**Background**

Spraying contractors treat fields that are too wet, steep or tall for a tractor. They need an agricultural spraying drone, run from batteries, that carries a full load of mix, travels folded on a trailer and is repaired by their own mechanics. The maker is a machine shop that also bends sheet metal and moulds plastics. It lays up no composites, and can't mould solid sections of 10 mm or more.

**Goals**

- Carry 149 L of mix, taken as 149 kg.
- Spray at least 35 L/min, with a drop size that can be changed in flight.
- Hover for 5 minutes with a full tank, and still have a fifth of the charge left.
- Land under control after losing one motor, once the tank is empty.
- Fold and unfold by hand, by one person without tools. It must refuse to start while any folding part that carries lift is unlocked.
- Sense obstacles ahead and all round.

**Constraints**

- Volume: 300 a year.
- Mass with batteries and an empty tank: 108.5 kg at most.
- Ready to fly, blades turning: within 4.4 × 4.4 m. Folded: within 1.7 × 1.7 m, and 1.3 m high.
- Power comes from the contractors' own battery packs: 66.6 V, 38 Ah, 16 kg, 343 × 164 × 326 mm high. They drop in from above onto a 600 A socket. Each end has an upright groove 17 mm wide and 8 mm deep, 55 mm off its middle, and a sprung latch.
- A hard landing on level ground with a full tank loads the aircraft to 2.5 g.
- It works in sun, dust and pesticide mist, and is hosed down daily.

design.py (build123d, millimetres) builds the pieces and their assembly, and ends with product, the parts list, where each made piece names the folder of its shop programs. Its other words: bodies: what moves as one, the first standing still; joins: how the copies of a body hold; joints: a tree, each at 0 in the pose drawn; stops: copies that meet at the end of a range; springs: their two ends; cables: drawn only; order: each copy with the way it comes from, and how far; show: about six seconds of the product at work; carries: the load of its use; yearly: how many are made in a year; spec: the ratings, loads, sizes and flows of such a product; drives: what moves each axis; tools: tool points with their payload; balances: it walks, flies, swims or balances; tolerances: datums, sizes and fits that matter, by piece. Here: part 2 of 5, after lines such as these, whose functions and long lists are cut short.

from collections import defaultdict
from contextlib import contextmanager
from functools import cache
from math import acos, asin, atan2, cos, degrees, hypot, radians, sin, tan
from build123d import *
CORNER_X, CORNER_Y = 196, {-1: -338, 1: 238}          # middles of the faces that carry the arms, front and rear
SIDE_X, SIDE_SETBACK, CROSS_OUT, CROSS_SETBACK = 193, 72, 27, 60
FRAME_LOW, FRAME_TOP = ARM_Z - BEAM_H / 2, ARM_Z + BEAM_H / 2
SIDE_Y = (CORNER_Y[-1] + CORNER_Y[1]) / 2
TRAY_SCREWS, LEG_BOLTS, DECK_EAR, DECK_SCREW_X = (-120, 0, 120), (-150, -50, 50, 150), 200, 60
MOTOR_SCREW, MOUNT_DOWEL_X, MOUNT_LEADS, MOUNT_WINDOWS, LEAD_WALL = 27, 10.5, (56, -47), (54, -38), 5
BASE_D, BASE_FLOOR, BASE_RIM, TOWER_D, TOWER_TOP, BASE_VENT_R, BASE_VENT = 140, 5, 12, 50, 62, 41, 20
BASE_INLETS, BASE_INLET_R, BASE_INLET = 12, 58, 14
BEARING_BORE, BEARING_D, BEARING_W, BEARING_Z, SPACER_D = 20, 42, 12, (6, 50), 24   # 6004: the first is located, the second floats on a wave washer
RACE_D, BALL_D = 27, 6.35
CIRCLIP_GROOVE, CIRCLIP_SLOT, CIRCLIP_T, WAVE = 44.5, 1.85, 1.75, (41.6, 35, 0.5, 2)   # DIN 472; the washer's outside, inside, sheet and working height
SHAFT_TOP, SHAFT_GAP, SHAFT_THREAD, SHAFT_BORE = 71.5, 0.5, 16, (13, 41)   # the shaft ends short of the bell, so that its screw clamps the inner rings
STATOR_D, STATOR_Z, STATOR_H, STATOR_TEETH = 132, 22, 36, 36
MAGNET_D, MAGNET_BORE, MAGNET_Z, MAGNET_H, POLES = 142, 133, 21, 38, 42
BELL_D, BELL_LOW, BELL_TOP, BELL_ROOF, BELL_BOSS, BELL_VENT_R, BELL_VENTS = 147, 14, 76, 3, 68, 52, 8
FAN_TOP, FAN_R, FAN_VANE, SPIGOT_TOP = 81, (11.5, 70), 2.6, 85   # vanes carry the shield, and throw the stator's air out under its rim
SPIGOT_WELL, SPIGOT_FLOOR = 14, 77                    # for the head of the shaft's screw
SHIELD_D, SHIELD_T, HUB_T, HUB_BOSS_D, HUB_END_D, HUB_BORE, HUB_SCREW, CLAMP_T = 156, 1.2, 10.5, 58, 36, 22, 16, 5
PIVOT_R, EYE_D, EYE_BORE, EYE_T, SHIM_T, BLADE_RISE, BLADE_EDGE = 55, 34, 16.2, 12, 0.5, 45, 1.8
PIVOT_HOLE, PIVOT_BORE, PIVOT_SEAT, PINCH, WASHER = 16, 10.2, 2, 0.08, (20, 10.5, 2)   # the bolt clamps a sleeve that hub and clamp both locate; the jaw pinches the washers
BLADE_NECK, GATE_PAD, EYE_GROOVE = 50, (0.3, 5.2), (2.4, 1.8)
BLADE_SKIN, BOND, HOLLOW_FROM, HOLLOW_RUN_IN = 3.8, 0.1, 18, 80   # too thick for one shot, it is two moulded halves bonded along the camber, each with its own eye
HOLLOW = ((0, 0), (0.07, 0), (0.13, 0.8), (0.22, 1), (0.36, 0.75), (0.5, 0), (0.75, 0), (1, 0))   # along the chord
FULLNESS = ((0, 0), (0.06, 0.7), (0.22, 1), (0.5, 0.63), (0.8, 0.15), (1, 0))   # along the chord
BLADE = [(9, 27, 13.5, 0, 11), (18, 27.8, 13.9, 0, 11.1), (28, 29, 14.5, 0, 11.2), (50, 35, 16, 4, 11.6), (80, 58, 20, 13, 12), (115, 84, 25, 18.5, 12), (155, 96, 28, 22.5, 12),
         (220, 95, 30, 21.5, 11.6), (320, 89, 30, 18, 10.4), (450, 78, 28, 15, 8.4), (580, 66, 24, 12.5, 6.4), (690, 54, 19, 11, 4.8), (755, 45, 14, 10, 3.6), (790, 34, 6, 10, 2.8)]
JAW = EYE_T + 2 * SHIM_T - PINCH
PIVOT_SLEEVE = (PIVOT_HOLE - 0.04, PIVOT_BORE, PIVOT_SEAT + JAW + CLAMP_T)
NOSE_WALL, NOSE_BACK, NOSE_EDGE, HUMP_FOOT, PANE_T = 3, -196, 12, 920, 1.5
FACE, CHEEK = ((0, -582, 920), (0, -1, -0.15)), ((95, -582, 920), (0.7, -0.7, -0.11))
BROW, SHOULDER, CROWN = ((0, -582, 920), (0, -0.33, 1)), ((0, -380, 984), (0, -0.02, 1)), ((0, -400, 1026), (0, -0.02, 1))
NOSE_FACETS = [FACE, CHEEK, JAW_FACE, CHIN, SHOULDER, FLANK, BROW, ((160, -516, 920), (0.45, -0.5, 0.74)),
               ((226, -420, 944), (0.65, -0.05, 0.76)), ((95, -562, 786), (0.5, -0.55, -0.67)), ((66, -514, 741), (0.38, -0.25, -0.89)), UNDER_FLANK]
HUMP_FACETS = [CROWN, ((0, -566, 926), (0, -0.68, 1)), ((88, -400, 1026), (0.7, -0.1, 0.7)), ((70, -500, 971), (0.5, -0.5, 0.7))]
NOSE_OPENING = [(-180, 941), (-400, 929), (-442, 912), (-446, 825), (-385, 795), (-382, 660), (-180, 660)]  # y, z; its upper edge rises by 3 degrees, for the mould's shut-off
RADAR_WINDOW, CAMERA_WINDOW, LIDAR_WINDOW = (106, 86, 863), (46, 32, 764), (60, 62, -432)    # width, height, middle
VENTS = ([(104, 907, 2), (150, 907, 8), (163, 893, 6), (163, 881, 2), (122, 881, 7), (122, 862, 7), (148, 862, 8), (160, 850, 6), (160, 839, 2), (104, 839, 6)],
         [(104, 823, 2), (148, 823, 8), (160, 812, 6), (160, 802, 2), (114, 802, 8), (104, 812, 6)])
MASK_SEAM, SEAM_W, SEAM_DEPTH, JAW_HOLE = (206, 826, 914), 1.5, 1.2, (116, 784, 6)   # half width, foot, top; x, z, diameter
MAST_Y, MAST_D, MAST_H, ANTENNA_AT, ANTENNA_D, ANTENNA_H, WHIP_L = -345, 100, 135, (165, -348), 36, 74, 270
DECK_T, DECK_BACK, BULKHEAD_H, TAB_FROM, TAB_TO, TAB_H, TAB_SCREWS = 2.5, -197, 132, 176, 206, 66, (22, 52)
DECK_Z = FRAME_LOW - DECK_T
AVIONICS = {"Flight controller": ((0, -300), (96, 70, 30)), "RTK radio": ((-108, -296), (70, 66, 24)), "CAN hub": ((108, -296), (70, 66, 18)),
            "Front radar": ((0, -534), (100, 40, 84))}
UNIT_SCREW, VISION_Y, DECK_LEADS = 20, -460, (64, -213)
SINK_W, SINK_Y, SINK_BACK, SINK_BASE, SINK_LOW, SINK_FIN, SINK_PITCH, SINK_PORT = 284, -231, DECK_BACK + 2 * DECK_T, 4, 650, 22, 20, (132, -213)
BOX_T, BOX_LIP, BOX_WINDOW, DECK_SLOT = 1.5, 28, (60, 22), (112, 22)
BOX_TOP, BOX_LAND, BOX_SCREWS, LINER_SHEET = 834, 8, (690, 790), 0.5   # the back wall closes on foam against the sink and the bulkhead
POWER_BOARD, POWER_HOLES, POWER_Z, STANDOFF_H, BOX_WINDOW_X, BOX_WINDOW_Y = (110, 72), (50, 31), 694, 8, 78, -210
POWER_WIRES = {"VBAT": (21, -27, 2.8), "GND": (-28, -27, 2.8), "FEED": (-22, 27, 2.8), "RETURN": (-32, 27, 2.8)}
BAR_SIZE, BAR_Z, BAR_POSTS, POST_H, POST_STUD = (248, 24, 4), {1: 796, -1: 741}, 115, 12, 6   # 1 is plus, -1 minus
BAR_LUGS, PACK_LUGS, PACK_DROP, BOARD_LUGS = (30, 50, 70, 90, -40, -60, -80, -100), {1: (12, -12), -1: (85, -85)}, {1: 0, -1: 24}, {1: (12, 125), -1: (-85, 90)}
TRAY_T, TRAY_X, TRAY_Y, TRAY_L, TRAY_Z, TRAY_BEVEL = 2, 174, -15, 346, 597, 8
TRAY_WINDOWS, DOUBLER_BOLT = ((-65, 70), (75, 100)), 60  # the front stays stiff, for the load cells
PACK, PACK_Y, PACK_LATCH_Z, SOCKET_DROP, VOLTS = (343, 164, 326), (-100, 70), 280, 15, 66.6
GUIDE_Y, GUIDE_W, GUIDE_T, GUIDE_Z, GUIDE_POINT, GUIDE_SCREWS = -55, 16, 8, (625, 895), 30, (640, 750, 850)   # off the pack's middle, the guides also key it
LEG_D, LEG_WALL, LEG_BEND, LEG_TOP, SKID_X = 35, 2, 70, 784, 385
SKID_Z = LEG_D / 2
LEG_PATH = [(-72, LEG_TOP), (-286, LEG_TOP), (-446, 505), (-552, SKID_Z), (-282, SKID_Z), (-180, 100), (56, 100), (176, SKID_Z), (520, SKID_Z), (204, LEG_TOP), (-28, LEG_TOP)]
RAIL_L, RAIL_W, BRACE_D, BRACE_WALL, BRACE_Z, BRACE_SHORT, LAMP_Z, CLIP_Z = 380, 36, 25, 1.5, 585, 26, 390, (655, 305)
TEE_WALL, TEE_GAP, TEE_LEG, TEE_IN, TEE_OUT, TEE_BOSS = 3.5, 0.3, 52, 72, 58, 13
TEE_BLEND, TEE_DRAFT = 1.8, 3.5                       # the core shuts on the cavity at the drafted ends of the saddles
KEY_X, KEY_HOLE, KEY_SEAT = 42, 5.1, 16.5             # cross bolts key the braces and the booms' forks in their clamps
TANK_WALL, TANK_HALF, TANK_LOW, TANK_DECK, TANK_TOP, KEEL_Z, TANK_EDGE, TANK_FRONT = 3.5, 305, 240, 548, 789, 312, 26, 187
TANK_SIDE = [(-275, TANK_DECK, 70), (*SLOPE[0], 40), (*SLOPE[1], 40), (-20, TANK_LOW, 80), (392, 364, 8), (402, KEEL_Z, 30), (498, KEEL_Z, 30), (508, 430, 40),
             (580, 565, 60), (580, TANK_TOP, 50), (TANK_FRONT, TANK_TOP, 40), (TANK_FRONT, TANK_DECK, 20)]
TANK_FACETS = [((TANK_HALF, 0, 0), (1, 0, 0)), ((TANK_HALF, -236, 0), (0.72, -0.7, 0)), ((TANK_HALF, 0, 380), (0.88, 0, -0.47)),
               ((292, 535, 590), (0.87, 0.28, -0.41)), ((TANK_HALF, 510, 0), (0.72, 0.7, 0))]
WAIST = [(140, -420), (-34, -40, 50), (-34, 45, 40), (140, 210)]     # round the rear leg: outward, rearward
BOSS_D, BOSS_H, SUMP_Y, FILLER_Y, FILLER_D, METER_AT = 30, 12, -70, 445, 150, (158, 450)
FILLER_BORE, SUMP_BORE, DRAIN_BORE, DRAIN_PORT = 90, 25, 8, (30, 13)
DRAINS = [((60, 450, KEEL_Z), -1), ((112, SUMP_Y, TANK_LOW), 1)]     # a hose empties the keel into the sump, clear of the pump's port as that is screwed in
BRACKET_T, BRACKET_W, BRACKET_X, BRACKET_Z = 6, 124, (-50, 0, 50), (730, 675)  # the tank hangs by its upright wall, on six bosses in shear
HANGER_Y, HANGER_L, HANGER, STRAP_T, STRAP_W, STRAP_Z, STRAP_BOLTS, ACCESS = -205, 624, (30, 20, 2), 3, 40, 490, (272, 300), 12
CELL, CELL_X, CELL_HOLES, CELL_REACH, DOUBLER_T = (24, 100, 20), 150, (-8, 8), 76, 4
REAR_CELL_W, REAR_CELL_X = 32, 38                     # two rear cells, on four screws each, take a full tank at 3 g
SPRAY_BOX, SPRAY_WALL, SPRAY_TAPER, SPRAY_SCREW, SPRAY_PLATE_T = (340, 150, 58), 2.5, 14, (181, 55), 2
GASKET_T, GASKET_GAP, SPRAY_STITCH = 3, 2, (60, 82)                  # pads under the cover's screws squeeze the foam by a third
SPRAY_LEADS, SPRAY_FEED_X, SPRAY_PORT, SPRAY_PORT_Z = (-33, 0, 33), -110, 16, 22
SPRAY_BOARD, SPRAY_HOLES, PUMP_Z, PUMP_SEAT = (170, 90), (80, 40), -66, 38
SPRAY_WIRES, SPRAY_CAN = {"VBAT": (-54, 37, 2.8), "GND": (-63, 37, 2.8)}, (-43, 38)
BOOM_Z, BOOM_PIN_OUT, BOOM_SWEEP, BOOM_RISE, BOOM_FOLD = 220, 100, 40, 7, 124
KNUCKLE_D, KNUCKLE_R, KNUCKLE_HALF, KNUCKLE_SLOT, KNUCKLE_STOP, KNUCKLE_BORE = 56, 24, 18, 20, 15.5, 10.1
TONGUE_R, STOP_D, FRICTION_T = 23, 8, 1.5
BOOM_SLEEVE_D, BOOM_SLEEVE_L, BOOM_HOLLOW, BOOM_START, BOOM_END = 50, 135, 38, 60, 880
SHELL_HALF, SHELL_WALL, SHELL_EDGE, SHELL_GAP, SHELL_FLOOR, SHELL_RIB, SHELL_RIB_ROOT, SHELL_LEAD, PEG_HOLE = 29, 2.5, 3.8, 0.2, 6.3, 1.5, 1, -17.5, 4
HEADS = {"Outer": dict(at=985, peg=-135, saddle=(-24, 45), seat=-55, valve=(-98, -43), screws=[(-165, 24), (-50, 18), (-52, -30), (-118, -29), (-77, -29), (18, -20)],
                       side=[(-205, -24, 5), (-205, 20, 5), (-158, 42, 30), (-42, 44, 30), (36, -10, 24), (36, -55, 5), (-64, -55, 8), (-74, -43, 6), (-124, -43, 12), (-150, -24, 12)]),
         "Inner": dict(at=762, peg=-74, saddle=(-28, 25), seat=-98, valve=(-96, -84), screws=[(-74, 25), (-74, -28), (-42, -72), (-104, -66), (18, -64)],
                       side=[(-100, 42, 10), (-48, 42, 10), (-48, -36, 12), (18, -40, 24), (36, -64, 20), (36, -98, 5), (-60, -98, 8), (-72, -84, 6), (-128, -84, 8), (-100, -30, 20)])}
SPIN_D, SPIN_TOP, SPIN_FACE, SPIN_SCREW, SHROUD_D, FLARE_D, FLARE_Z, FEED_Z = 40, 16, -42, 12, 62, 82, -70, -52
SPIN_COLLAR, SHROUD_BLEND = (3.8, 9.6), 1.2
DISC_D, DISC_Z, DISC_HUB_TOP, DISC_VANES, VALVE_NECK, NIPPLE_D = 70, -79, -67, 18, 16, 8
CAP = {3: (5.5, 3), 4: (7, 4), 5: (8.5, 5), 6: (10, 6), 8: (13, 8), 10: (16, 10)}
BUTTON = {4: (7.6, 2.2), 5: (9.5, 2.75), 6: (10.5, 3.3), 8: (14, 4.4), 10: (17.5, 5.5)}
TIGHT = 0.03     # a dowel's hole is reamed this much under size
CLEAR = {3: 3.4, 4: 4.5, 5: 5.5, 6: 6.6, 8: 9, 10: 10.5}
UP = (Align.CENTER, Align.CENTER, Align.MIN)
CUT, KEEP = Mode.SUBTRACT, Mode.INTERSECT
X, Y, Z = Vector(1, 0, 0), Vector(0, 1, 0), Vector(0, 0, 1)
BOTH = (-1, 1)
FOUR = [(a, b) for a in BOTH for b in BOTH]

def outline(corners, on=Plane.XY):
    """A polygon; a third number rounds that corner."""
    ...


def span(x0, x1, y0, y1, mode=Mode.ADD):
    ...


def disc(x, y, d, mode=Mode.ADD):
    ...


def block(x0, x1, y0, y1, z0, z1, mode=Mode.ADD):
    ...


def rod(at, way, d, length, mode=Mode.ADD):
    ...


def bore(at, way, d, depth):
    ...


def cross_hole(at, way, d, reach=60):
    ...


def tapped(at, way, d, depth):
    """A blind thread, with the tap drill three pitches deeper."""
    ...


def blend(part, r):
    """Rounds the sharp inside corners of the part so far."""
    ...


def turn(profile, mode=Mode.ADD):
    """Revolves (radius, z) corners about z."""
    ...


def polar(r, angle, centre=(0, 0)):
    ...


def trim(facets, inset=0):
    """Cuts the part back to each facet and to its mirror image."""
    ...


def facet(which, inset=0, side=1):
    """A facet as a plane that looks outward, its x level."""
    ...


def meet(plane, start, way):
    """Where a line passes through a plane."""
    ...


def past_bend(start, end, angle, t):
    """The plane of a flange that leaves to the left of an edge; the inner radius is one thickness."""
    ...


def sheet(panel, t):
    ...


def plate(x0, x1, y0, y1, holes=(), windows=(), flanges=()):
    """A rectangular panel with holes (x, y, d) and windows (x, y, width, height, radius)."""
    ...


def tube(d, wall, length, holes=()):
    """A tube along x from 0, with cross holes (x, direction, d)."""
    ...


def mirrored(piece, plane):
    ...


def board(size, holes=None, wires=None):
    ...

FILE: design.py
# ---- Motors and propellers ----

def base_profile():
    r, tower, seat, slide = BASE_D / 2, TOWER_D / 2 - 0.02, BEARING_D / 2 - 0.005, BEARING_D / 2 + 0.01   # a K7 seat, and an H7 one that lets its ring slide
    low, high = BEARING_Z[0] + BEARING_W, BEARING_Z[1] - WAVE[3]
    return [(seat + 0.5, 0), (r - 1, 0), (r, 1), (r, BASE_RIM), *base_web(), (tower, STATOR_Z), (tower, TOWER_TOP - 0.5), (tower - 0.5, TOWER_TOP), (slide + 0.5, TOWER_TOP),
            (slide, TOWER_TOP - 0.5), (slide, high), (seat - 2.2, high), (seat - 3, low), (seat, low), (seat, 0.5)]


def base_web():
    """What stays as cast, from the rim to the stator's shoulder."""
    return [(BASE_D / 2 - 2.5, BASE_RIM), (BASE_D / 2 - 3, BASE_FLOOR, 1), (TOWER_D / 2 + 2, BASE_FLOOR, 1.5), (TOWER_D / 2 + 1.2, STATOR_Z)]


def base_body(profile):
    with BuildPart() as part:
        turn(profile)
        with Locations((0, 0, -1)), PolarLocations(BASE_VENT_R, 4):
            Cone(BASE_VENT / 2, BASE_VENT / 2 + 0.6, BASE_FLOOR + 2, align=UP, mode=CUT)
        with Locations((0, 0, -1)), PolarLocations(BASE_INLET_R, BASE_INLETS, 180 / BASE_INLETS):
            Cone(BASE_INLET / 2, BASE_INLET / 2 + 0.6, BASE_FLOOR + 2, align=UP, mode=CUT)
    return part.part


def make_motor_base():
    with BuildPart() as part:
        add(base_body(base_profile()))
        bore((0, 0, BEARING_Z[0]), -Z, CIRCLIP_GROOVE, CIRCLIP_SLOT)
        for a, b in FOUR:
            bore((a * MOTOR_SCREW, b * MOTOR_SCREW, 0), Z, CLEAR[6], BASE_FLOOR)
    return part.part


def shaft_profile():
    r, collar = BEARING_BORE / 2, BEARING_Z[0]
    return [(0, collar - 3), (12, collar - 3), (12.5, collar - 2.5), (12.5, collar), (r, collar), (r, SHAFT_TOP - 1), (r - 1, SHAFT_TOP), (0, SHAFT_TOP)]


def make_motor_shaft():
    with BuildPart() as part:
        turn(shaft_profile())
        tapped((0, 0, SHAFT_TOP), -Z, 8, SHAFT_THREAD)
        bore((0, 0, shaft_profile()[0][1]), Z, *SHAFT_BORE)
    return part.part


SPACER = (SPACER_D, BEARING_BORE + 0.2, BEARING_Z[1] - BEARING_Z[0] - BEARING_W)


def raceway(play=0):
    """The inner ring's shoulders, and its groove for the balls."""
    shoulder, ball, middle = RACE_D / 2 + 2 * play, BALL_D / 2 - play, BEARING_W / 2
    apex = (BEARING_D + BEARING_BORE) / 4 - ball / sin(radians(45))
    return [(shoulder, 0), (shoulder, middle - shoulder + apex), (apex, middle, ball), (shoulder, middle + shoulder - apex), (shoulder, BEARING_W)]


def make_bearing_inner_ring():
    with BuildPart() as part:
        turn([(BEARING_BORE / 2, 0), *raceway(), (BEARING_BORE / 2, BEARING_W)])
    return part.part


def make_bearing_outer_ring():
    """With its seals, and the room that its balls sweep."""
    with BuildPart() as part:
        turn([(BEARING_D / 2, 0), *raceway(0.1), (BEARING_D / 2, BEARING_W)])
    return part.part


def make_bearing_spacer():
    return ring(*SPACER)


def bell_profile():
    r, seat, shaft, spigot, floor = BELL_D / 2, MAGNET_D / 2 + 0.02, BEARING_BORE / 2 + 0.02, HUB_BORE / 2 - 0.02, SHAFT_TOP + SHAFT_GAP
    return [(SPIGOT_WELL / 2, SPIGOT_TOP), (spigot - 0.5, SPIGOT_TOP), (spigot, SPIGOT_TOP - 0.5), (spigot, FAN_TOP), *bell_crown(FAN_TOP),
            (r - 1, BELL_TOP), (r, BELL_TOP - 1), (r, BELL_LOW + 6), (r + 1, BELL_LOW + 5), (r + 1, BELL_LOW), (seat + 0.5, BELL_LOW), (seat, BELL_LOW + 0.5),
            (seat, MAGNET_Z + MAGNET_H), *bell_web(), (shaft + 0.5, TOWER_TOP), (shaft, TOWER_TOP + 0.5), (shaft, floor), (CLEAR[8] / 2, floor),
            (CLEAR[8] / 2, SPIGOT_FLOOR), (SPIGOT_WELL / 2, SPIGOT_FLOOR)]


def bell_crown(top):
    """The flank of the boss that the vanes start from."""
    foot = FAN_R[0] + 1.5
    return [(foot - (top - BELL_TOP) * tan(radians(3)), top), (foot, BELL_TOP)]


def bell_fan(top):
    """Vanes between the vents, and a pad for each of the hub's screws."""
    with BuildPart() as part:
        with BuildSketch(Plane.XY.offset(BELL_TOP)):
            with PolarLocations(sum(FAN_R) / 2, BELL_VENTS):
                Rectangle(FAN_R[1] - FAN_R[0], FAN_VANE)
        extrude(amount=top - BELL_TOP, taper=3)
        with Locations((0, 0, BELL_TOP)), GridLocations(2 * HUB_SCREW, 2 * HUB_SCREW, 2, 2):
            Cone(6.3, 6.3 - (top - BELL_TOP) * tan(radians(3)), top - BELL_TOP, align=UP)
    return part.part


def bell_web():
    """What stays as cast, from the magnets' shoulder to the boss on the shaft."""
    seat, roof = MAGNET_D / 2, BELL_TOP - BELL_ROOF
    return [(seat - 1.2, MAGNET_Z + MAGNET_H), (seat - 2, roof, 1.5), (13.6, roof, 1), (13, TOWER_TOP)]


def bell_body(profile, top):
    roof = BELL_TOP - BELL_ROOF
    with BuildPart() as part:
        turn(profile)
        with Locations((0, 0, roof - 1)), PolarLocations(BELL_VENT_R, BELL_VENTS, 180 / BELL_VENTS):
            Cone(12, 11.4, BELL_ROOF + 2, align=UP, mode=CUT)
        with BuildSketch(Plane.XY.offset(roof + 1)):
            with PolarLocations(41.5, 4, 45):
                Rectangle(59, 3.6)
        extrude(amount=-5, taper=5)
        with Locations((0, 0, BELL_BOSS)), GridLocations(2 * HUB_SCREW, 2 * HUB_SCREW, 2, 2):
            Cone(5.5, 6, roof - BELL_BOSS, align=UP)
        add(bell_fan(top))
    return part.part


def make_motor_bell():
    with BuildPart() as part:
        add(bell_body(bell_profile(), FAN_TOP))
        for a, b in FOUR:
            bore((a * HUB_SCREW, b * HUB_SCREW, FAN_TOP), -Z, 6, FAN_TOP - BELL_BOSS)
    return part.part


def hub_holes(middle=HUB_BORE):
    Circle(middle / 2, mode=CUT)
    with GridLocations(2 * HUB_SCREW, 2 * HUB_SCREW, 2, 2):
        Circle(CLEAR[6] / 2, mode=CUT)


def shield_panel():
    with BuildSketch() as sketch:
        Circle(SHIELD_D / 2)
        hub_holes(HUB_BORE + 1)
    return sketch.sketch, []


def make_rotor_shield():
    return sheet(shield_panel(), SHIELD_T)


def hub_plan(pivot_hole):
    boss, end = HUB_BOSS_D / 2, HUB_END_D / 2
    lean = degrees(acos((boss - end) / PIVOT_R))
    (x0, y0), (x1, y1) = polar(boss, lean), polar(end, lean, (PIVOT_R, 0))
    with BuildSketch() as sketch:
        Circle(boss)
        for side in BOTH:
            add(outline([(side * x0, y0), (side * x1, y1), (side * x1, -y1), (side * x0, -y0)]))
            disc(side * PIVOT_R, 0, HUB_END_D)
            if pivot_hole:
                disc(side * PIVOT_R, 0, pivot_hole, CUT)
        hub_holes()
    return sketch.sketch


def make_blade_hub():
    with BuildPart() as part:
        extrude(hub_plan(10), HUB_T)
        with BuildSketch(Plane.XY.offset(HUB_T)):
            RectangleRounded(2 * HUB_SCREW + 12, 2 * HUB_SCREW + 12, 6)
            hub_holes()
        extrude(amount=JAW)
        for side in BOTH:
            bore((side * PIVOT_R, 0, HUB_T), -Z, PIVOT_HOLE, PIVOT_SEAT)
    return part.part


def clamp_panel(pivot_hole=PIVOT_HOLE):
    return hub_plan(pivot_hole), []


def make_blade_clamp():
    return sheet(clamp_panel(), CLAMP_T)


def make_pivot_sleeve():
    return ring(*PIVOT_SLEEVE)


def blade_rise(x):
    """The blade is coned as it flies, so that thrust hardly bends its root."""
    return BLADE_RISE * max(0, (x - BLADE_NECK) / (BLADE[-1][0] - BLADE_NECK))


def blade_lines(x, chord, nose, pitch, thick, fullness=FULLNESS, edge=BLADE_EDGE):
    """The upper, middle and lower line of a cambered aerofoil with blunt edges; near the eye it is symmetric."""
    rise, camber = blade_rise(x), 0.035 * chord * min(pitch / 8, 1)

    def point(along, up):
        y, z = nose - along * chord, up + camber * (4 * along * (1 - along) - 0.7)
        return x, y * cos(radians(pitch)), rise + y * sin(radians(pitch)) + z

    return [[point(along, side * (edge + full * (thick - edge)) / 2) for along, full in fullness] for side in (1, 0, -1)]


def blade_inside(level, x, chord, nose, pitch, thick):
    """A half's inner line: lands for the glue, and between them a dish that keeps the wall even."""
    hollow = max(thick - 2 * BLADE_SKIN, 0.1 * (x < BLADE[-1][0])) * min(max(x - HOLLOW_FROM, 0) / HOLLOW_RUN_IN, 1)
    return blade_lines(x, chord, nose, pitch, hollow + BOND, HOLLOW, BOND)[1 - level]


def blade_section(outside, inside):
    with BuildLine():
        edges = [Line(*inside[:2]), Spline(*inside[1:6]), Spline(*inside[5:]), Line(inside[-1], outside[-1]), Spline(*outside[::-1]), Line(outside[0], inside[0])]
    return Face(Wire(edges))


def blade_eye():
    """Cored by a groove under each washer, and with a pad for the gate."""
    r, hole, half, pad, (wide, deep) = EYE_D / 2, EYE_BORE / 2, EYE_T / 2, GATE_PAD[1] / 2, EYE_GROOVE
    middle = (r + hole) / 2
    upper = [(hole, half), (middle - wide / 2, half), (middle - wide / 3, half - deep), (middle + wide / 3, half - deep), (middle + wide / 2, half), (r - 0.2, half)]
    with BuildPart() as part:
        turn(upper + [(r, 0)] + [(x, -z) for x, z in reversed(upper)])
        block(-r - GATE_PAD[0], 1 - r, -pad, pad, -pad, pad)
    return part.part


@cache
def blade_half(level):
    """1 is the blade's back, which looks up, and -1 its face."""
    with BuildPart() as part:
        add(blade_eye())
        split(bisect_by=Plane.XY, keep=Keep.TOP if level > 0 else Keep.BOTTOM)
        loft([blade_section(blade_lines(*row)[1 - level], blade_inside(level, *row)) for row in BLADE])
    return part.part


def make_ccw_blade():
    return blade_half(1)


def make_ccw_blade_face():
    return blade_half(-1)


def make_cw_blade():
    return mirrored(make_ccw_blade(), Plane.XZ)


def make_cw_blade_face():
    return mirrored(make_ccw_blade_face(), Plane.XZ)


# ---- Nose, avionics, power box and battery bay ----

@cache
def nose_body(inset):
    """The wedge and the hump on it, their creases rounded."""
    def lump(facets, low, edge):
        with BuildPart() as part:
            block(-300, 300, -700, NOSE_BACK + 30, low, 1100)
            trim(facets, edge)
            offset(amount=edge - inset, kind=Kind.ARC)
        return part.part
    with BuildPart() as part:
        add(lump(HUMP_FACETS, HUMP_FOOT - 2 * NOSE_EDGE, 2 * NOSE_EDGE))
        split(bisect_by=Plane.XY.offset(HUMP_FOOT))
        add(lump(NOSE_FACETS, 600, NOSE_EDGE))
        split(bisect_by=Plane((0, NOSE_BACK + inset, 0), z_dir=Y), keep=Keep.BOTTOM)
        blend(part, NOSE_WALL + inset)
    return part.part


def lidar_window():
    with BuildSketch(Plane.XY.offset(680)) as sketch:
        with Locations((0, LIDAR_WINDOW[2])):
            RectangleRounded(LIDAR_WINDOW[0] + 2, LIDAR_WINDOW[1] + 2, 6)
    with BuildPart() as part:
        extrude(sketch.sketch, 70, taper=1)
    return part.part


NOSE_SEATS = [(facet(CROWN), (0, MAST_Y), 20.5)] + [(facet(SHOULDER), (side * ANTENNA_AT[0], ANTENNA_AT[1]), 12.5) for side in BOTH]


@cache
def nose_outside():
    """With the seam round the face's mask."""
    half, foot, top = MASK_SEAM
    with BuildPart() as seam:
        with BuildSketch(Plane.XZ.offset(450)):
            for inset, mode in ((0, Mode.ADD), (SEAM_W, CUT)):
                add(outline([(inset - half, foot - inset), (half - inset, foot - inset), (half - inset, top - inset, 14 - inset), (inset - half, top - inset, 14 - inset)]), mode=mode)
        extrude(amount=150)
        add(Pos(0, SEAM_DEPTH, 0) * nose_body(0), mode=CUT)
    with BuildPart() as part:
        add(nose_body(0))
        add(seam.part, mode=CUT)
    return part.part


@cache
def nose_moulding():
    with BuildPart() as part:
        add(nose_outside())
        add(nose_body(NOSE_WALL), mode=CUT)
        extrude(outline(NOSE_OPENING, Plane.YZ), 300, both=True, mode=CUT)
        with BuildSketch(Plane.XZ.offset(505)):
            for w, h, z in (RADAR_WINDOW, CAMERA_WINDOW):
                with Locations((0, z)):
                    RectangleRounded(w + 2, h + 2, 5)
        extrude(amount=85, taper=1, mode=CUT)
        for side in BOTH:
            for vent in VENTS:
                extrude(outline([(side * x, z, r) for x, z, r in vent], Plane.XZ.offset(490)), 85, taper=0.7, mode=CUT)
            with Locations(Plane((side * JAW_HOLE[0], -500, JAW_HOLE[1]), z_dir=-Y)):
                Cone(JAW_HOLE[2] / 2 + 0.6, JAW_HOLE[2] / 2 - 0.4, 70, align=UP, mode=CUT)
        add(lidar_window(), mode=CUT)
    return part.part


def make_nose_shell():
    with BuildPart() as part:
        add(nose_moulding())
        for seat, at, d in NOSE_SEATS:
            bore(meet(seat, (*at, 0), Z), -seat.z_dir, d, NOSE_WALL)
        for screw in nose_screws():
            bore(screw.position, -Plane(screw).z_dir, CLEAR[4], NOSE_WALL)
    return part.part


def pane(width, height):
    with BuildSketch() as sketch:
        RectangleRounded(width, height, 5)
    return sketch.sketch, []


PANES = {"Radar pane": (120, 98), "Camera pane": (58, 54), "LiDAR pane": (72, 76)}


def make_radar_pane():
    return sheet(pane(*PANES["Radar pane"]), PANE_T)


def make_camera_pane():
    return sheet(pane(*PANES["Camera pane"]), PANE_T)


def make_lidar_pane():
    return sheet(pane(*PANES["LiDAR pane"]), PANE_T)


def grille_panel():
    with BuildSketch() as sketch:
        RectangleRounded(94, 114, 5)
        with GridLocations(0, 10, 1, 10):
            SlotOverall(76, 2, mode=CUT)
    return sketch.sketch, []


def make_vent_grille():
    return sheet(grille_panel(), PANE_T)


def tab_edge(side):
    """Where the deck bends up behind a cheek: the edge's ends, and the angle."""
    cheek = facet(CHEEK, NOSE_WALL + 2 * DECK_T, side)
    start, end = (meet(cheek, (side * x, 0, DECK_Z + 2 * DECK_T), Y) for x in (TAB_TO, TAB_FROM)[::side])
    return (start.X, start.Y), (end.X, end.Y), degrees(acos(-cheek.z_dir.Z))


TAB_W = hypot(*(b - a for a, b in zip(*tab_edge(1)[:2])))


def nose_screws():
    return [Pos(0, 0, DECK_Z) * past_bend(*tab_edge(side), DECK_T)[2] * Pos(TAB_W / 2, up, -NOSE_WALL) * Rot(180, 0, 0) for side in BOTH for up in TAB_SCREWS]


DECK_SCREWS = [(s * DECK_SCREW_X, CORNER_Y[-1] - CROSS_OUT) for s in BOTH] + [(s * SIDE_X, SIDE_Y - DECK_EAR) for s in BOTH]


def deck_panel():
    (outer, inner, angle), wide, ear = tab_edge(1), TRAY_X - 4, SIDE_Y - DECK_EAR
    half = [(wide, DECK_BACK), (wide, ear + 10, 3), (SIDE_X + 12, ear + 10, 4), (SIDE_X + 12, ear - 12, 4), (wide, ear - 12, 3), (145, -385, 10), (outer[0] - 12, outer[1] + 12), outer, inner,
            (inner[0] - 7, inner[1] + 7, 2), (88, -552, 8)]
    with BuildSketch() as sketch:
        add(outline(half + [(-x, y, *r) for x, y, *r in reversed(half)]))
        for x, y in DECK_SCREWS:
            disc(x, y, CLEAR[6], CUT)
        for side in BOTH:
            for x, y in [at for at, _ in AVIONICS.values()] + [(0, VISION_Y)]:
                disc(x + side * UNIT_SCREW, y, CLEAR[4], CUT)
            disc(side * SINK_PORT[0], SINK_PORT[1], CLEAR[5], CUT)
            with Locations((side * DECK_LEADS[0], DECK_LEADS[1])):
                RectangleRounded(*DECK_SLOT, DECK_SLOT[1] / 2 - 1, mode=CUT)
            with Locations((side * 92, -445)):
                RectangleRounded(84, 76, 14, mode=CUT)
            with Locations((side * 72, SINK_Y - SINK_BASE - SINK_FIN / 2 - 2)):     # lets the air out of the heat sink's fins
                RectangleRounded(120, SINK_FIN - 2, 6, mode=CUT)
    tab = plate(0, TAB_W, 0, TAB_H, [(TAB_W / 2, up, 3.4) for up in TAB_SCREWS])
    bulkhead = plate(0, 2 * wide, 0, BULKHEAD_H, windows=[(wide + s * 145, 108, 34, 30, 8) for s in BOTH])
    return sketch.sketch, [(*tab_edge(side), tab) for side in BOTH] + [((-wide, DECK_BACK), (wide, DECK_BACK), 90, bulkhead)]


def make_avionics_deck():
    return sheet(deck_panel(), DECK_T)


def sink_section():
    half = SINK_W / 2
    with BuildSketch() as sketch:
        span(-half, half, SINK_Y - SINK_BASE, SINK_Y)
        with Locations((0, SINK_Y - SINK_BASE - SINK_FIN / 2)), GridLocations(SINK_PITCH, 0, 15, 1):
            Rectangle(2.6, SINK_FIN)
        for side in BOTH:
            span(side * (half - 3), side * half, SINK_Y, SINK_BACK)
            span(side * (half - BOX_LAND - 2), side * half, SINK_BACK - 7, SINK_BACK)
            span(side * (BAR_POSTS - 5), side * (BAR_POSTS + 5), SINK_Y - POST_STUD - 1, SINK_Y)
            span(side * (SINK_PORT[0] - 5), side * half, SINK_PORT[1] - 5, SINK_PORT[1] + 5)
    return sketch.sketch


def box_screws():
    return [(side * (SINK_W - BOX_LAND - 2) / 2, z) for side in BOTH for z in BOX_SCREWS]


def make_heat_sink():
    with BuildPart() as part:
        extrude(Plane.XY.offset(SINK_LOW) * sink_section(), DECK_Z - SINK_LOW)
        for side, level in FOUR:
            tapped((side * SINK_PORT[0], SINK_PORT[1], DECK_Z if level > 0 else SINK_LOW), -level * Z, 5, 12)
            bore((side * POWER_HOLES[0], SINK_Y, POWER_Z + level * POWER_HOLES[1]), -Y, 3, SINK_BASE)
            bore((side * BAR_POSTS, SINK_Y, BAR_Z[level]), -Y, 5, POST_STUD + 1)
        for x, z in box_screws():
            bore((x, SINK_BACK, z), -Y, 4, 7)
    return part.part


def box_cover_panel():
    half, front, back, foot = SINK_W / 2, SINK_Y - SINK_BASE - SINK_FIN, SINK_BACK + GASKET_GAP - BOX_T, SINK_LOW + BOX_T
    wall = plate(0, SINK_W, 0, BOX_TOP - foot, [(half + x, z - foot, CLEAR[4]) for x, z in box_screws()])
    return plate(-half, half, front, back, [(s * SINK_PORT[0], SINK_PORT[1], CLEAR[5]) for s in BOTH], [(x, BOX_WINDOW_Y, *BOX_WINDOW, BOX_WINDOW[1] / 2 - 1) for x in (-BOX_WINDOW_X, 0, BOX_WINDOW_X)],
                 [((half, front), (-half, front), 90, plate(0, SINK_W, 0, BOX_LIP)), ((-half, back), (half, back), 90, wall)])


def make_power_box_cover():
    return sheet(box_cover_panel(), BOX_T)


BOX_OPENING = (SINK_W - 2 * BOX_LAND - 4, BOX_TOP - SINK_LOW - BOX_T - 2 * BOX_LAND)
BOX_MIDDLE = (BOX_TOP + SINK_LOW + BOX_T) / 2


def box_gasket_panel():
    """Open below, where the cover's own bend closes the box."""
    w, h, (inner, high) = SINK_W / 2, BOX_TOP - BOX_MIDDLE, BOX_OPENING
    return plate(-w, w, -h, h, [(x, z - BOX_MIDDLE, CLEAR[4]) for x, z in box_screws()], [(0, -BOX_LAND, inner, high + 2 * BOX_LAND, 2)])


def make_power_box_gasket():
    return sheet(box_gasket_panel(), GASKET_T)


def box_liner_panel():
    """Insulates the back wall from the bus bars."""
    return pane(BOX_OPENING[0] - 1, BOX_OPENING[1] - 1)


def make_power_box_liner():
    return sheet(box_liner_panel(), LINER_SHEET)


def bus_bar_panel(pole):
    """Seen from its free face. The minus bar takes the packs' leads on two tabs, clear of the power board."""
    w, h, _ = BAR_SIZE
    with BuildSketch() as sketch:
        RectangleRounded(w, h, 3)
        for x in PACK_LUGS[pole]:
            span(x - h / 2, x + h / 2, -PACK_DROP[pole] - h / 2, 0)
            disc(x, -PACK_DROP[pole], CLEAR[6], CUT)
        for x in (-BAR_POSTS, BAR_POSTS, *BAR_LUGS):
            disc(-pole * x, 0, CLEAR[5], CUT)
    return sketch.sketch, []


def make_plus_bar():
    return sheet(bus_bar_panel(1), BAR_SIZE[2])


def make_minus_bar():
    return sheet(bus_bar_panel(-1), BAR_SIZE[2])


def make_power_board():
    return board(POWER_BOARD, POWER_HOLES, POWER_WIRES)


CELL_Y = HANGER_Y + CELL_REACH


def tray_panel():
    """Its floor meets the walls in two half bends, which keep the far wall off the brake's ram."""
    corner, half = 2 * TRAY_T + TRAY_BEVEL * sin(radians(45)), TRAY_L / 2
    flat, rise = TRAY_X - corner, FRAME_TOP - TRAY_Z - corner - TRAY_T

    def wall(side):
        def along(y):
            return half - side * (y - TRAY_Y)
        lip = plate(0, TRAY_L, 0, 28, [(along(SIDE_Y + y), SIDE_X - TRAY_X - TRAY_T, CLEAR[6]) for y in TRAY_SCREWS])
        windows = [(along(y), 120, w, 150, 20) for y, w in TRAY_WINDOWS] + [(along(y), PACK_LATCH_Z + TRAY_T - corner - 8, 44, 16, 1) for y in PACK_Y]
        screws = [(along(y + GUIDE_Y), z - TRAY_Z - corner, 3.2) for y in PACK_Y for z in GUIDE_SCREWS]
        upright = plate(0, TRAY_L, 0, rise, screws, windows, flanges=[((0, rise), (TRAY_L, rise), -90, lip)])
        return (side * flat, side * half), (side * flat, -side * half), 45, plate(0, TRAY_L, 0, TRAY_BEVEL, flanges=[((0, TRAY_BEVEL), (TRAY_L, TRAY_BEVEL), 45, upright)])

    holes = [(s * CELL_X, CELL_Y + y - TRAY_Y, CLEAR[6]) for s in BOTH for y in (*CELL_HOLES, DOUBLER_BOLT)] + [(s * 48, y - TRAY_Y, CLEAR[5]) for s in BOTH for y in PACK_Y]
    windows = [(0, y - TRAY_Y, 60, 24, 6) for y in PACK_Y] + [(s * 98, PACK_Y[1] - TRAY_Y, 60, 110, 14) for s in BOTH]
    return plate(-flat, flat, -half, half, holes, windows, [wall(side) for side in BOTH])


def doubler_panel():
    """Carries a load cell's leverage along the tray's floor."""
    return plate(-13, 13, TRAY_Y - TRAY_L / 2 - CELL_Y + 2, DOUBLER_BOLT + 8, [(0, y, CLEAR[6]) for y in (*CELL_HOLES, DOUBLER_BOLT)])


def make_tray_doubler():
    return sheet(doubler_panel(), DOUBLER_T)


def make_battery_tray():
    return sheet(tray_panel(), TRAY_T)


def guide_panel():
    """Stands on a wall of the tray, y up; its point enters the pack's flared groove."""
    half, (foot, top) = GUIDE_W / 2, GUIDE_Z
    with BuildSketch() as sketch:
        add(outline([(-half, 0, 2), (half, 0, 2), (half, top - foot - GUIDE_POINT), (2, top - foot, 1.5), (-2, top - foot, 1.5), (-half, top - foot - GUIDE_POINT)]))
    return sketch.sketch, []


def make_pack_guide():
    with BuildPart() as part:
        add(sheet(guide_panel(), GUIDE_T))
        for z in GUIDE_SCREWS:
            bore((0, z - GUIDE_Z[0], 0), Z, 2.3, GUIDE_T)
    return part.part


# ---- Landing gear ----

def on_leg(y, z, side=1):
    return Vector(side * (SKID_X + (SIDE_X - SKID_X) * (z - SKID_Z) / (LEG_TOP - SKID_Z)), y, z)


def leg_at(end, z, side=1):
    """The point of the front (-1) or rear (1) leg at a height, and the way down it."""
    top, foot = (on_leg(*LEG_PATH[k], side) for k in ((9, 8) if end > 0 else (1, 2) if z > LEG_PATH[2][1] else (2, 3)))
    down = (foot - top).normalized()
    return top + down * ((z - top.Z) / down.Z), down


def leg_plane(end, z, side=1):
    """Across a leg: x points outward, z to the front or the rear."""
    at, down = leg_at(end, z, side)
    normal = X.cross(down).normalized()
    return Plane(at, x_dir=side * (X - down * down.X), z_dir=normal * (end if normal.Y > 0 else -end))

@cache
def make_left_landing_frame():
    lamp = leg_plane(-1, LAMP_Z)
    with BuildPart() as part:
        with BuildLine() as path:
            FilletPolyline(*[on_leg(*corner) for corner in LEG_PATH], radius=LEG_BEND)
        with BuildSketch(Plane(on_leg(*LEG_PATH[0]), z_dir=-Y)):
            Circle(LEG_D / 2)
            Circle(LEG_D / 2 - LEG_WALL, mode=CUT)
        sweep(path=path.wire())
        for y in LEG_BOLTS:
            cross_hole((SIDE_X, SIDE_Y + y, LEG_TOP), Z, CLEAR[6], 20)
        cross_hole(lamp.origin, lamp.z_dir, CLEAR[6], 20)
    return part.part


def make_right_landing_frame():
    return mirrored(make_left_landing_frame(), Plane.YZ)


def rail_section():
    top = FRAME_LOW - LEG_TOP
    with BuildSketch() as sketch:
        add(outline([(-RAIL_W / 2, 6), (RAIL_W / 2, 6), (RAIL_W / 2, top, 2), (-RAIL_W / 2, top, 2)]))
        Circle(LEG_D / 2, mode=CUT)
        with Locations((0, top - 10)):
            RectangleRounded(RAIL_W - 5, 14, 2, mode=CUT)
    return sketch.sketch


def make_leg_rail():
    with BuildPart() as part:
        extrude(Plane.YZ * rail_section(), RAIL_L / 2, both=True)
        for x in LEG_BOLTS:
            cross_hole((x, 0, 0), Z, CLEAR[6])
    return part.part


def brace_length(end):
    return round(2 * (leg_at(end, BRACE_Z if end < 0 else BOOM_Z)[0].X - BRACE_SHORT))


def brace(end):
    key = leg_at(end, BRACE_Z if end < 0 else BOOM_Z)[0].X - KEY_X
    return tube(BRACE_D, BRACE_WALL, brace_length(end), [(brace_length(end) / 2 + side * key, Z, KEY_HOLE) for side in BOTH])


def tee_keys(end):
    return (-KEY_X, KEY_X) if end > 0 else (-KEY_X,)


def make_front_brace():
    return brace(-1)


def make_boom_centre_tube():
    return brace(1)


def tee_ways(end):
    """The leg in a split clamp's own plane: its way down, and the way outward."""
    lean = leg_at(end, BRACE_Z)[1].X
    down = Vector(lean, -(1 - lean ** 2) ** 0.5)
    return down, Vector(-down.Y, down.X)


def tee_screws(end):
    down, out = tee_ways(end)
    if end < 0:
        return [down * 36 - out * 29, -down * 31 - out * 29, out * 29]
    return [(down * 38 - out * 29) * s for s in BOTH] + [(down * 33 + out * 29) * s for s in BOTH]


@cache
def tee_body(end, bosses):
    """Half a split clamp: a tee on the front leg, a cross on the rear leg."""
    down, out = tee_ways(end)
    wide, narrow = 38, BRACE_D / 2 + TEE_WALL + 2
    corners = [down * TEE_LEG - out * wide, down * TEE_LEG + out * wide]
    corners += [Vector(TEE_OUT, -narrow), Vector(TEE_OUT, narrow)] if end > 0 else []
    corners += [-down * TEE_LEG + out * wide, -down * TEE_LEG - out * wide, Vector(-TEE_IN, narrow), Vector(-TEE_IN, -narrow)]
    with BuildPart() as part:
        block(-90, 90, -90, 90, 0, TEE_GAP + TEE_WALL)
        rod(-down * 90, down, LEG_D + 2 * TEE_WALL, 180)
        rod((-90, 0, 0), X, BRACE_D + 2 * TEE_WALL, 180 if end > 0 else 90)
        split(bisect_by=Plane.XY)
        blend(part, TEE_BLEND)
        with BuildPart(mode=KEEP) as rim:
            extrude(outline([(c.X, c.Y) for c in corners], Plane.XY.offset(TEE_GAP)), 24)
            draft(rim.faces().filter_by(Axis.Z, reverse=True), Plane.XY.offset(TEE_GAP), TEE_DRAFT)
        if bosses:
            with Locations(*[at + Z * TEE_GAP for at in tee_screws(end)]):
                Cone(5.4, 5.1, TEE_BOSS, align=UP)
            blend(part, TEE_BLEND / 2)
        for x in tee_keys(end):
            with Locations((x, 0, KEY_SEAT - 4)):
                Cone(5.4, 5.2, 4, align=UP)
    return part.part


def tee_half(end, bosses):
    down, _ = tee_ways(end)
    with BuildPart() as part:
        add(tee_body(end, bosses))
        bore(-down * 90, down, LEG_D, 180)
        bore((-90, 0, 0), X, BRACE_D, 180 if end > 0 else 90)
        for at in tee_screws(end):
            with Locations(at + Z * TEE_GAP):
                Cone(*((2.1, 1.92) if bosses else (2.85, 2.65)), TEE_BOSS, align=UP, mode=CUT)
        for x in tee_keys(end):
            with Locations((x, 0, 0)):
                Cone(KEY_HOLE / 2 + 0.3, KEY_HOLE / 2, KEY_SEAT, align=UP, mode=CUT)
    return part.part


def make_brace_clamp_a():
    return tee_half(-1, False)


def make_brace_clamp_b():
    return mirrored(tee_half(-1, True), Plane.XY)


def make_boom_clamp_a():
    return tee_half(1, False)


def make_boom_clamp_b():
    return mirrored(tee_half(1, True), Plane.XY)


# ---- Tank and spray box ----

@cache
def tank_core():
    """The tank, less the radius of its edges all round."""
    with BuildSketch(Plane.YZ) as side:
        add(outline(TANK_SIDE))
        offset(amount=-TANK_EDGE)
    with BuildSketch() as waist:
        add(outline(WAIST))
        offset(amount=TANK_EDGE)
    with BuildPart() as part:
        extrude(side.sketch, TANK_HALF + 10, both=True)
        trim(TANK_FACETS, TANK_EDGE)
        at, down = leg_at(1, TANK_DECK)
        groove = Plane(at, x_dir=X - down * down.X, z_dir=-down)
        with BuildPart(mode=CUT):
            extrude(groove * waist.sketch, 450, both=True)
            mirror(about=Plane.YZ)
    return part.part


@cache
def tank_body(inset):
    with BuildPart() as part:
        add(tank_core())
        offset(amount=TANK_EDGE - inset, kind=Kind.ARC)
    return part.part


def make_tank():
    with BuildPart() as part:
        add(tank_body(0))
        add(tank_body(TANK_WALL), mode=CUT)
        bore((0, FILLER_Y, TANK_TOP), -Z, FILLER_BORE, 2 * TANK_WALL)
        bore((0, SUMP_Y, TANK_LOW), Z, SUMP_BORE, 2 * TANK_WALL)
        for at, _ in DRAINS:
            bore(at, Z, DRAIN_BORE, 2 * TANK_WALL)
    return part.part


def make_tank_hanger():
    w, h, wall = HANGER
    with BuildPart() as part:
        Box(HANGER_L, w, h)
        Box(HANGER_L, w - 2 * wall, h - 2 * wall, mode=CUT)
        for side in BOTH:
            for x in (CELL_X, *STRAP_BOLTS):
                bore((side * x, 0, 0), Z, CLEAR[6], h)
                bore((side * x, 0, 0), -Z, ACCESS, h)     # the screw's head goes through, and clamps the upper wall
    return part.part


HANGER_TOP = TRAY_Z - CELL[2]


def strap_panel():
    bend, half = TANK_HALF + BOSS_H - STRAP_T, STRAP_W / 2
    drop = HANGER_TOP - STRAP_T - STRAP_Z
    return plate(STRAP_BOLTS[0] - 12, bend, -half, half, [(x, 0, CLEAR[6]) for x in STRAP_BOLTS],
                 flanges=[((bend, half), (bend, -half), -90, plate(0, STRAP_W, 0, drop + 18, [(half, drop, CLEAR[6])]))])


def make_tank_strap():
    return sheet(strap_panel(), STRAP_T)


HANG_Y, HANG_Z = CORNER_Y[1] + CROSS_OUT - CELL_REACH, FRAME_LOW - CELL[2]


def bracket_section():
    """Its flange lies under the rear load cells, and its leg on the tank's bosses."""
    face, foot = TANK_FRONT - BOSS_H, BRACKET_Z[1] - 12
    return outline([(face, foot), (face, HANG_Z - BRACKET_T, 4), (HANG_Y + 14, HANG_Z - BRACKET_T), (HANG_Y + 14, HANG_Z), (face - BRACKET_T, HANG_Z, 3), (face - BRACKET_T, foot)])


def make_tank_bracket():
    with BuildPart() as part:
        extrude(Plane.YZ * bracket_section(), BRACKET_W / 2, both=True)
        for side in BOTH:
            bore((side * REAR_CELL_X, HANG_Y, HANG_Z), -Z, CLEAR[6], BRACKET_T)
        for x in BRACKET_X:
            for z in BRACKET_Z:
                bore((x, TANK_FRONT - BOSS_H, z), -Y, CLEAR[6], BRACKET_T)
    return part.part


def spray_flange():
    with BuildSketch() as sketch:
        RectangleRounded(2 * SPRAY_SCREW[0] + 20, 2 * SPRAY_STITCH[1] + 10, 20)
    return sketch.sketch


def gasket_panel():
    w, h, _ = SPRAY_BOX
    with BuildSketch() as sketch:
        RectangleRounded(w + 2 * SPRAY_WALL, h + 2 * SPRAY_WALL, 32 + SPRAY_WALL)
        RectangleRounded(w - 2 * SPRAY_WALL, h - 2 * SPRAY_WALL, 32 - SPRAY_WALL, mode=CUT)
    return sketch.sketch, []


def make_spray_box_gasket():
    return sheet(gasket_panel(), GASKET_T)


@cache
def spray_cover_body(inset):
    w, h, depth = SPRAY_BOX
    with BuildPart() as part:
        with BuildSketch():
            RectangleRounded(w - 2 * inset, h - 2 * inset, 32 - inset)
        extrude(amount=depth - inset, taper=SPRAY_TAPER)
        fillet(part.faces().sort_by(Axis.Z)[-1].edges(), 10 - inset)
        if not inset:
            extrude(spray_flange(), SPRAY_WALL)
            blend(part, SPRAY_WALL / 2)
    return part.part


def spray_ports():
    """On the cover's sloping walls: each port's middle, and its way out."""
    lean, (w, h, _) = radians(SPRAY_TAPER), SPRAY_BOX
    feet = [(Vector(side * w / 2, y), side * X) for side in BOTH for y in SPRAY_LEADS] + [(Vector(SPRAY_FEED_X, h / 2), Y)]
    return [(foot + (Z - out * tan(lean)) * SPRAY_PORT_Z, out * cos(lean) + Z * sin(lean)) for foot, out in feet]


def spray_cover_moulding():
    with BuildPart() as part:
        add(spray_cover_body(0))
        add(spray_cover_body(SPRAY_WALL), mode=CUT)
        for (x, y), r in ((SPRAY_SCREW, 6), (SPRAY_STITCH, 3.8)):
            with Locations((0, 0, -GASKET_GAP)), GridLocations(2 * x, 2 * y, 2, 2):
                Cone(r - 0.2, r, GASKET_GAP, align=UP)
    return part.part


def make_spray_box_cover():
    with BuildPart() as part:
        add(spray_cover_moulding())
        for a, b in FOUR:
            cross_hole((a * SPRAY_SCREW[0], b * SPRAY_SCREW[1], 0), Z, CLEAR[6], 5)
            cross_hole((a * SPRAY_STITCH[0], b * SPRAY_STITCH[1], 0), Z, 3.2, 5)
        for at, way in spray_ports():
            cross_hole(at, way, SPRAY_PORT, 5)
    return part.part


def spray_plate_panel():
    with BuildSketch() as sketch:
        add(spray_flange())
        for a, b in FOUR:
            disc(a * SPRAY_SCREW[0], b * SPRAY_SCREW[1], CLEAR[6], CUT)
            disc(a * SPRAY_STITCH[0], b * SPRAY_STITCH[1], 2.3, CUT)
            disc(a * SPRAY_HOLES[0], b * SPRAY_HOLES[1], 4.2, CUT)
    return sketch.sketch, []


def make_spray_box_plate():
    return sheet(spray_plate_panel(), SPRAY_PLATE_T)


def make_spray_board():
    return board(SPRAY_BOARD, SPRAY_HOLES, SPRAY_WIRES)


# ---- Boom and spray heads ----

def boom_fork_profile():
    r, shoulder, end = KNUCKLE_D / 2, TEE_OUT - BOOM_PIN_OUT + 1, BRACE_SHORT - BOOM_PIN_OUT
    return [(end, 0), (end, BRACE_D / 2 - 1), (end + 1, BRACE_D / 2), (shoulder, BRACE_D / 2), (shoulder, r - 4), (shoulder + 4, r), (KNUCKLE_R + 1, r), (KNUCKLE_R + 1, 0)]


def boom_fork_blank():
    with BuildPart() as part:
        revolve(outline(boom_fork_profile()), Axis.X)
    return part.part


def make_boom_fork():
    floor, r = -KNUCKLE_R - 1, KNUCKLE_D / 2
    with BuildSketch() as waste:
        span(floor, 40, -40, 40)
        add(outline([(floor, -r), (0, -KNUCKLE_R), (0, KNUCKLE_R), (floor, r)]), mode=CUT)
        Circle(KNUCKLE_R, mode=CUT)
        SlotArc(Edge.make_circle(KNUCKLE_STOP, start_angle=180 + BOOM_SWEEP - BOOM_FOLD + 0.7, end_angle=180 + BOOM_SWEEP - 0.7), STOP_D + 0.4)
    with BuildPart() as part:
        add(boom_fork_blank())
        extrude(waste.sketch, 40, both=True, mode=CUT)
        block(floor, 40, -40, 40, -KNUCKLE_SLOT / 2, KNUCKLE_SLOT / 2, CUT)
        for level in BOTH:
            block(floor, 40, -40, 40, level * KNUCKLE_HALF, level * 40, CUT)
        cross_hole((0, 0, 0), Z, KNUCKLE_BORE)
        key = leg_at(1, BOOM_Z)[1].cross(X).normalized()
        for side in BOTH:     # one hole for the left boom, one for the right
            cross_hole((KEY_X - BOOM_PIN_OUT, 0, 0), Vector(0, key.Y, side * key.Z), KEY_HOLE)
    return part.part


def boom_sleeve_profile():
    r, seat = BOOM_SLEEVE_D / 2, BRACE_D / 2 + 0.05
    return [(-KNUCKLE_R - 1, 0), (-KNUCKLE_R - 1, r), (BOOM_START, r), (BOOM_SLEEVE_L - 3, r - 5), (BOOM_SLEEVE_L, r - 8), (BOOM_SLEEVE_L, seat + 0.5), (BOOM_SLEEVE_L - 0.5, seat),
            (BOOM_START, seat), (BOOM_START, BRACE_D / 2 - BRACE_WALL), (BOOM_HOLLOW, BRACE_D / 2 - BRACE_WALL), (BOOM_HOLLOW, 0)]


def boom_sleeve_blank():
    with BuildPart() as part:
        revolve(outline(boom_sleeve_profile()), Axis.X)
    return part.part


def make_boom_sleeve():
    """Along its tube; the tongue is square to the pin, which leans by the boom's rise."""
    level = Rot(0, BOOM_RISE, 0)
    with BuildPart() as waste:
        block(-50, KNUCKLE_R + 2, -40, 40, -40, 40)
        with BuildSketch(Plane.XY.offset(FRICTION_T - KNUCKLE_SLOT / 2)):
            Circle(TONGUE_R)
            add(outline([(0, -TONGUE_R), (40, -KNUCKLE_R - 4), (40, KNUCKLE_R + 4), (0, TONGUE_R)]))
            disc(0, 0, KNUCKLE_BORE, CUT)
            disc(-KNUCKLE_STOP, 0, STOP_D - TIGHT, CUT)
        extrude(amount=KNUCKLE_SLOT - 2 * FRICTION_T, mode=CUT)
    with BuildPart() as part:
        add(boom_sleeve_blank())
        add(level * waste.part, mode=CUT)
    return part.part


def knuckle_disc_panel():
    """Turns with the tongue; the disc springs on the knuckle's bolt set its friction."""
    with BuildSketch() as sketch:
        Circle(TONGUE_R)
        disc(0, 0, KNUCKLE_BORE + 0.3, CUT)
        disc(-KNUCKLE_STOP, 0, STOP_D + 0.4, CUT)
    return sketch.sketch, []


def make_knuckle_disc():
    return sheet(knuckle_disc_panel(), FRICTION_T)


def make_boom_tube():
    return tube(BRACE_D, BRACE_WALL, BOOM_END - BOOM_START, [(head["at"] + head["peg"] - BOOM_START, Y, PEG_HOLE) for head in HEADS.values()])


@cache
def shell_body(head, inset):
    """Half a spray head's fairing, pulled along z; its screws lie in wells."""
    with BuildSketch(Plane.XY.offset(SHELL_GAP)) as edge:
        add(outline(HEADS[head]["side"]))
        if inset:
            offset(amount=-inset)
    with BuildPart() as part:
        extrude(edge.sketch, SHELL_HALF - inset, taper=3)
        for x, y in HEADS[head]["screws"]:
            with Locations((x, y, SHELL_GAP + (0 if inset else SHELL_FLOOR))):
                Cone(3.6 + inset * 0.8, 4.2 + inset * 0.8, SHELL_HALF, align=UP, mode=CUT)
        side = part.faces().sort_by(Axis.Z)[-1]
        fillet(side.edges() if inset else side.outer_wire().edges(), SHELL_EDGE - inset)
    return part.part


def shell_hollow(head):
    """One rib saddles the tube and backs its peg; another holds the motor by its collar"""
    size = HEADS[head]
    with BuildPart() as part:
        add(shell_body(head, SHELL_WALL))
        with BuildSketch() as ribs:
            span(size["peg"] - SHELL_RIB / 2, size["peg"] + SHELL_RIB / 2, *size["saddle"])
            span(-SPIN_D, SPIN_D, size["seat"] + SPIN_COLLAR[1] + 0.4, size["seat"] + SPIN_COLLAR[1] + 0.4 + SHELL_RIB)
            fillet(ribs.vertices(), SHELL_RIB / 3)
        extrude(amount=SHELL_HALF, taper=-0.6, mode=CUT)
        fillet(part.edges(Select.NEW).filter_by(lambda edge: edge.center().Z > 2 * SHELL_GAP), SHELL_RIB_ROOT)
    return part.part


def shell_half(head, side):
    size = HEADS[head]
    with BuildPart() as part:
        add(shell_body(head, 0))
        add(shell_hollow(head), mode=CUT)
        bore((-220, 0, 0), X, BRACE_D, 120 if head == "Outer" else 200)
        bore((-220, SHELL_LEAD, 0), X, 6, 120 if head == "Outer" else 200)
        bore((0, size["seat"] - 1, 0), Y, SPIN_D, SPIN_TOP + 1)
        bore((size["valve"][0], size["valve"][1] - 1, 0), Y, VALVE_NECK, 8)
        for x, y in size["screws"]:
            cross_hole((x, y, 0), Z, 3.2 if side > 0 else 2.3, SHELL_FLOOR + 2)
        with Locations((size["peg"], 0, 9)):     # enters the tube, and sets the head upright
            Cone(PEG_HOLE / 2 - 0.15, PEG_HOLE / 2 + 0.1, SHELL_HALF - 10, align=UP)
    return part.part if side > 0 else mirrored(part.part, Plane.XY)


def make_outer_shell_a():
    return shell_half("Outer", 1)


def make_outer_shell_b():
    return shell_half("Outer", -1)


def make_inner_shell_a():
    return shell_half("Inner", 1)


def make_inner_shell_b():
    return shell_half("Inner", -1)


@cache
def shroud_body():
    r = SHROUD_D / 2
    with BuildPart() as part:
        turn([(0, SPIN_FACE), (r - 2.5, SPIN_FACE, SHROUD_BLEND), (r - 2, -2), (r - 0.5, -2), (r, SPIN_FACE), (r + 0.5, FEED_Z - 7, SHROUD_BLEND), (FLARE_D / 2, FLARE_Z + 1.5), (FLARE_D / 2, FLARE_Z), (0, FLARE_Z)])
    return part.part


def shroud_moulding():
    r = SHROUD_D / 2
    with BuildPart() as part:
        add(shroud_body())
        turn([(0, SPIN_FACE - 2.5), (r - 2.2, SPIN_FACE - 2.5, SHROUD_BLEND), (r - 1.8, FEED_Z - 8, 3 * SHROUD_BLEND), (FLARE_D / 2 - 2.5, FLARE_Z), (0, FLARE_Z)], CUT)
        bore((0, 0, SPIN_FACE), -Z, 12, 2.5)
        for side in BOTH:
            bore((0, side * SPIN_SCREW, SPIN_FACE), -Z, CLEAR[3], 2.5)
    return part.part


def make_atomizer_shroud():
    with BuildPart() as part:
        add(shroud_moulding())
        bore((-SHROUD_D / 2 - 2, 0, FEED_Z), X, NIPPLE_D, 8)
    return part.part


def make_atomizer_disc():
    with BuildPart() as part:
        rod((0, 0, DISC_Z), Z, DISC_D, 2)
        with BuildSketch(Plane.XY.offset(DISC_Z + 2)):
            with PolarLocations(DISC_D / 2 - 10, DISC_VANES):
                Rectangle(18, 1.2)
        extrude(amount=2.5)
        with Locations((0, 0, DISC_Z)):
            Cone(5.6, 5.3, DISC_HUB_TOP - DISC_Z, align=UP)
        with BuildSketch(Plane.XY.offset(DISC_Z + 2)):
            Circle(3.01)
            span(2.51, 4, -4, 4, CUT)
        extrude(amount=DISC_HUB_TOP - DISC_Z, taper=-0.6, mode=CUT)
        cross_hole((0, 0, DISC_Z), Z, CLEAR[4], 3)
    return part.part


# ---- Bought parts ----

def ring(outside, inside, height):
    with BuildPart() as part:
        rod((0, 0, 0), Z, outside, height)
        bore((0, 0, 0), Z, inside, height)
    return part.part


def hexagon(flats, z0, z1, mode=Mode.ADD):
    with BuildSketch(Plane.XY.offset(z0)) as sketch:
        RegularPolygon(flats / 2, 6, major_radius=False)
    extrude(sketch.sketch, z1 - z0, mode=mode)


def make_screw(kind, d, length):
    with BuildPart() as part:
        if kind == "Tapping screw":
            turn([(0, -length), (0.3, -length), (d / 2, 0.8 * d - length), (d / 2, 0), (0.95 * d, 0), (0.95 * d, 0.45 * d), (0.62 * d, 0.83 * d), (0, 0.83 * d)])
            block(-0.45 * d, 0.45 * d, -0.3, 0.3, 0.4 * d, d, CUT)
            block(-0.3, 0.3, -0.45 * d, 0.45 * d, 0.4 * d, d, CUT)
        else:
            head, high = (CAP if kind == "Cap screw" else BUTTON)[d]
            crown = [(head / 2, 0.9 * high), (0.45 * head, high)] if kind == "Cap screw" else [(head / 2, 0.15 * high), (0.45 * head, 0.4 * high), (0.22 * head, high)]
            turn([(0, -length), (d / 2 - 0.5, -length), (d / 2, 0.5 - length), (d / 2, 0), (head / 2, 0), *crown, (0, high)])
            hexagon((0.8 if kind == "Cap screw" else 0.62) * d, 0.45 * high, high, CUT)
    return part.part


def make_nut(d, flats, body, high):
    with BuildPart() as part:
        hexagon(flats, 0, body)
        rod((0, 0, 0), Z, 0.9 * flats, high)
        bore((0, 0, 0), Z, d, high)
    return part.part


def make_dowel(d, length):
    with BuildPart() as part:
        turn([(0, 0), (d / 2 - 0.5, 0), (d / 2, 0.5), (d / 2, length - 0.5), (d / 2 - 0.5, length), (0, length)])
    return part.part


def make_post(d, flats, height, stud, depth):
    """A male-female standoff."""
    with BuildPart() as part:
        hexagon(flats, 0, height)
        rod((0, 0, 0), -Z, d, stud)
        bore((0, 0, height), -Z, d, depth)
    return part.part


def make_clinch_standoff():
    with BuildPart() as part:
        turn([(1.5, 0), (2.1, 0), (2.1, STANDOFF_H), (1.5, STANDOFF_H)])
    return part.part


def make_stator():
    r, top = STATOR_D / 2, STATOR_Z + STATOR_H
    with BuildPart() as part:
        with BuildSketch(Plane.XY.offset(STATOR_Z)):
            Circle(r)
            Circle(TOWER_D / 2, mode=CUT)
            with PolarLocations(r, STATOR_TEETH):
                Rectangle(5, 3, mode=CUT)
            with PolarLocations(38, 8):
                Circle(7.5, mode=CUT)
        extrude(amount=STATOR_H)
        turn([(50, STATOR_Z - 7, 3), (r - 3, STATOR_Z - 7, 3), (r - 3, top + 7, 3), (50, top + 7, 3)])   # windings
    return part.part


def make_magnet_ring():
    with BuildPart() as part:
        with BuildSketch(Plane.XY.offset(MAGNET_Z)):
            Circle(MAGNET_D / 2)
            Circle(MAGNET_BORE / 2, mode=CUT)
            with PolarLocations(MAGNET_BORE / 2, POLES):
                Rectangle(5, 1.5, mode=CUT)
        extrude(amount=MAGNET_H)
    return part.part
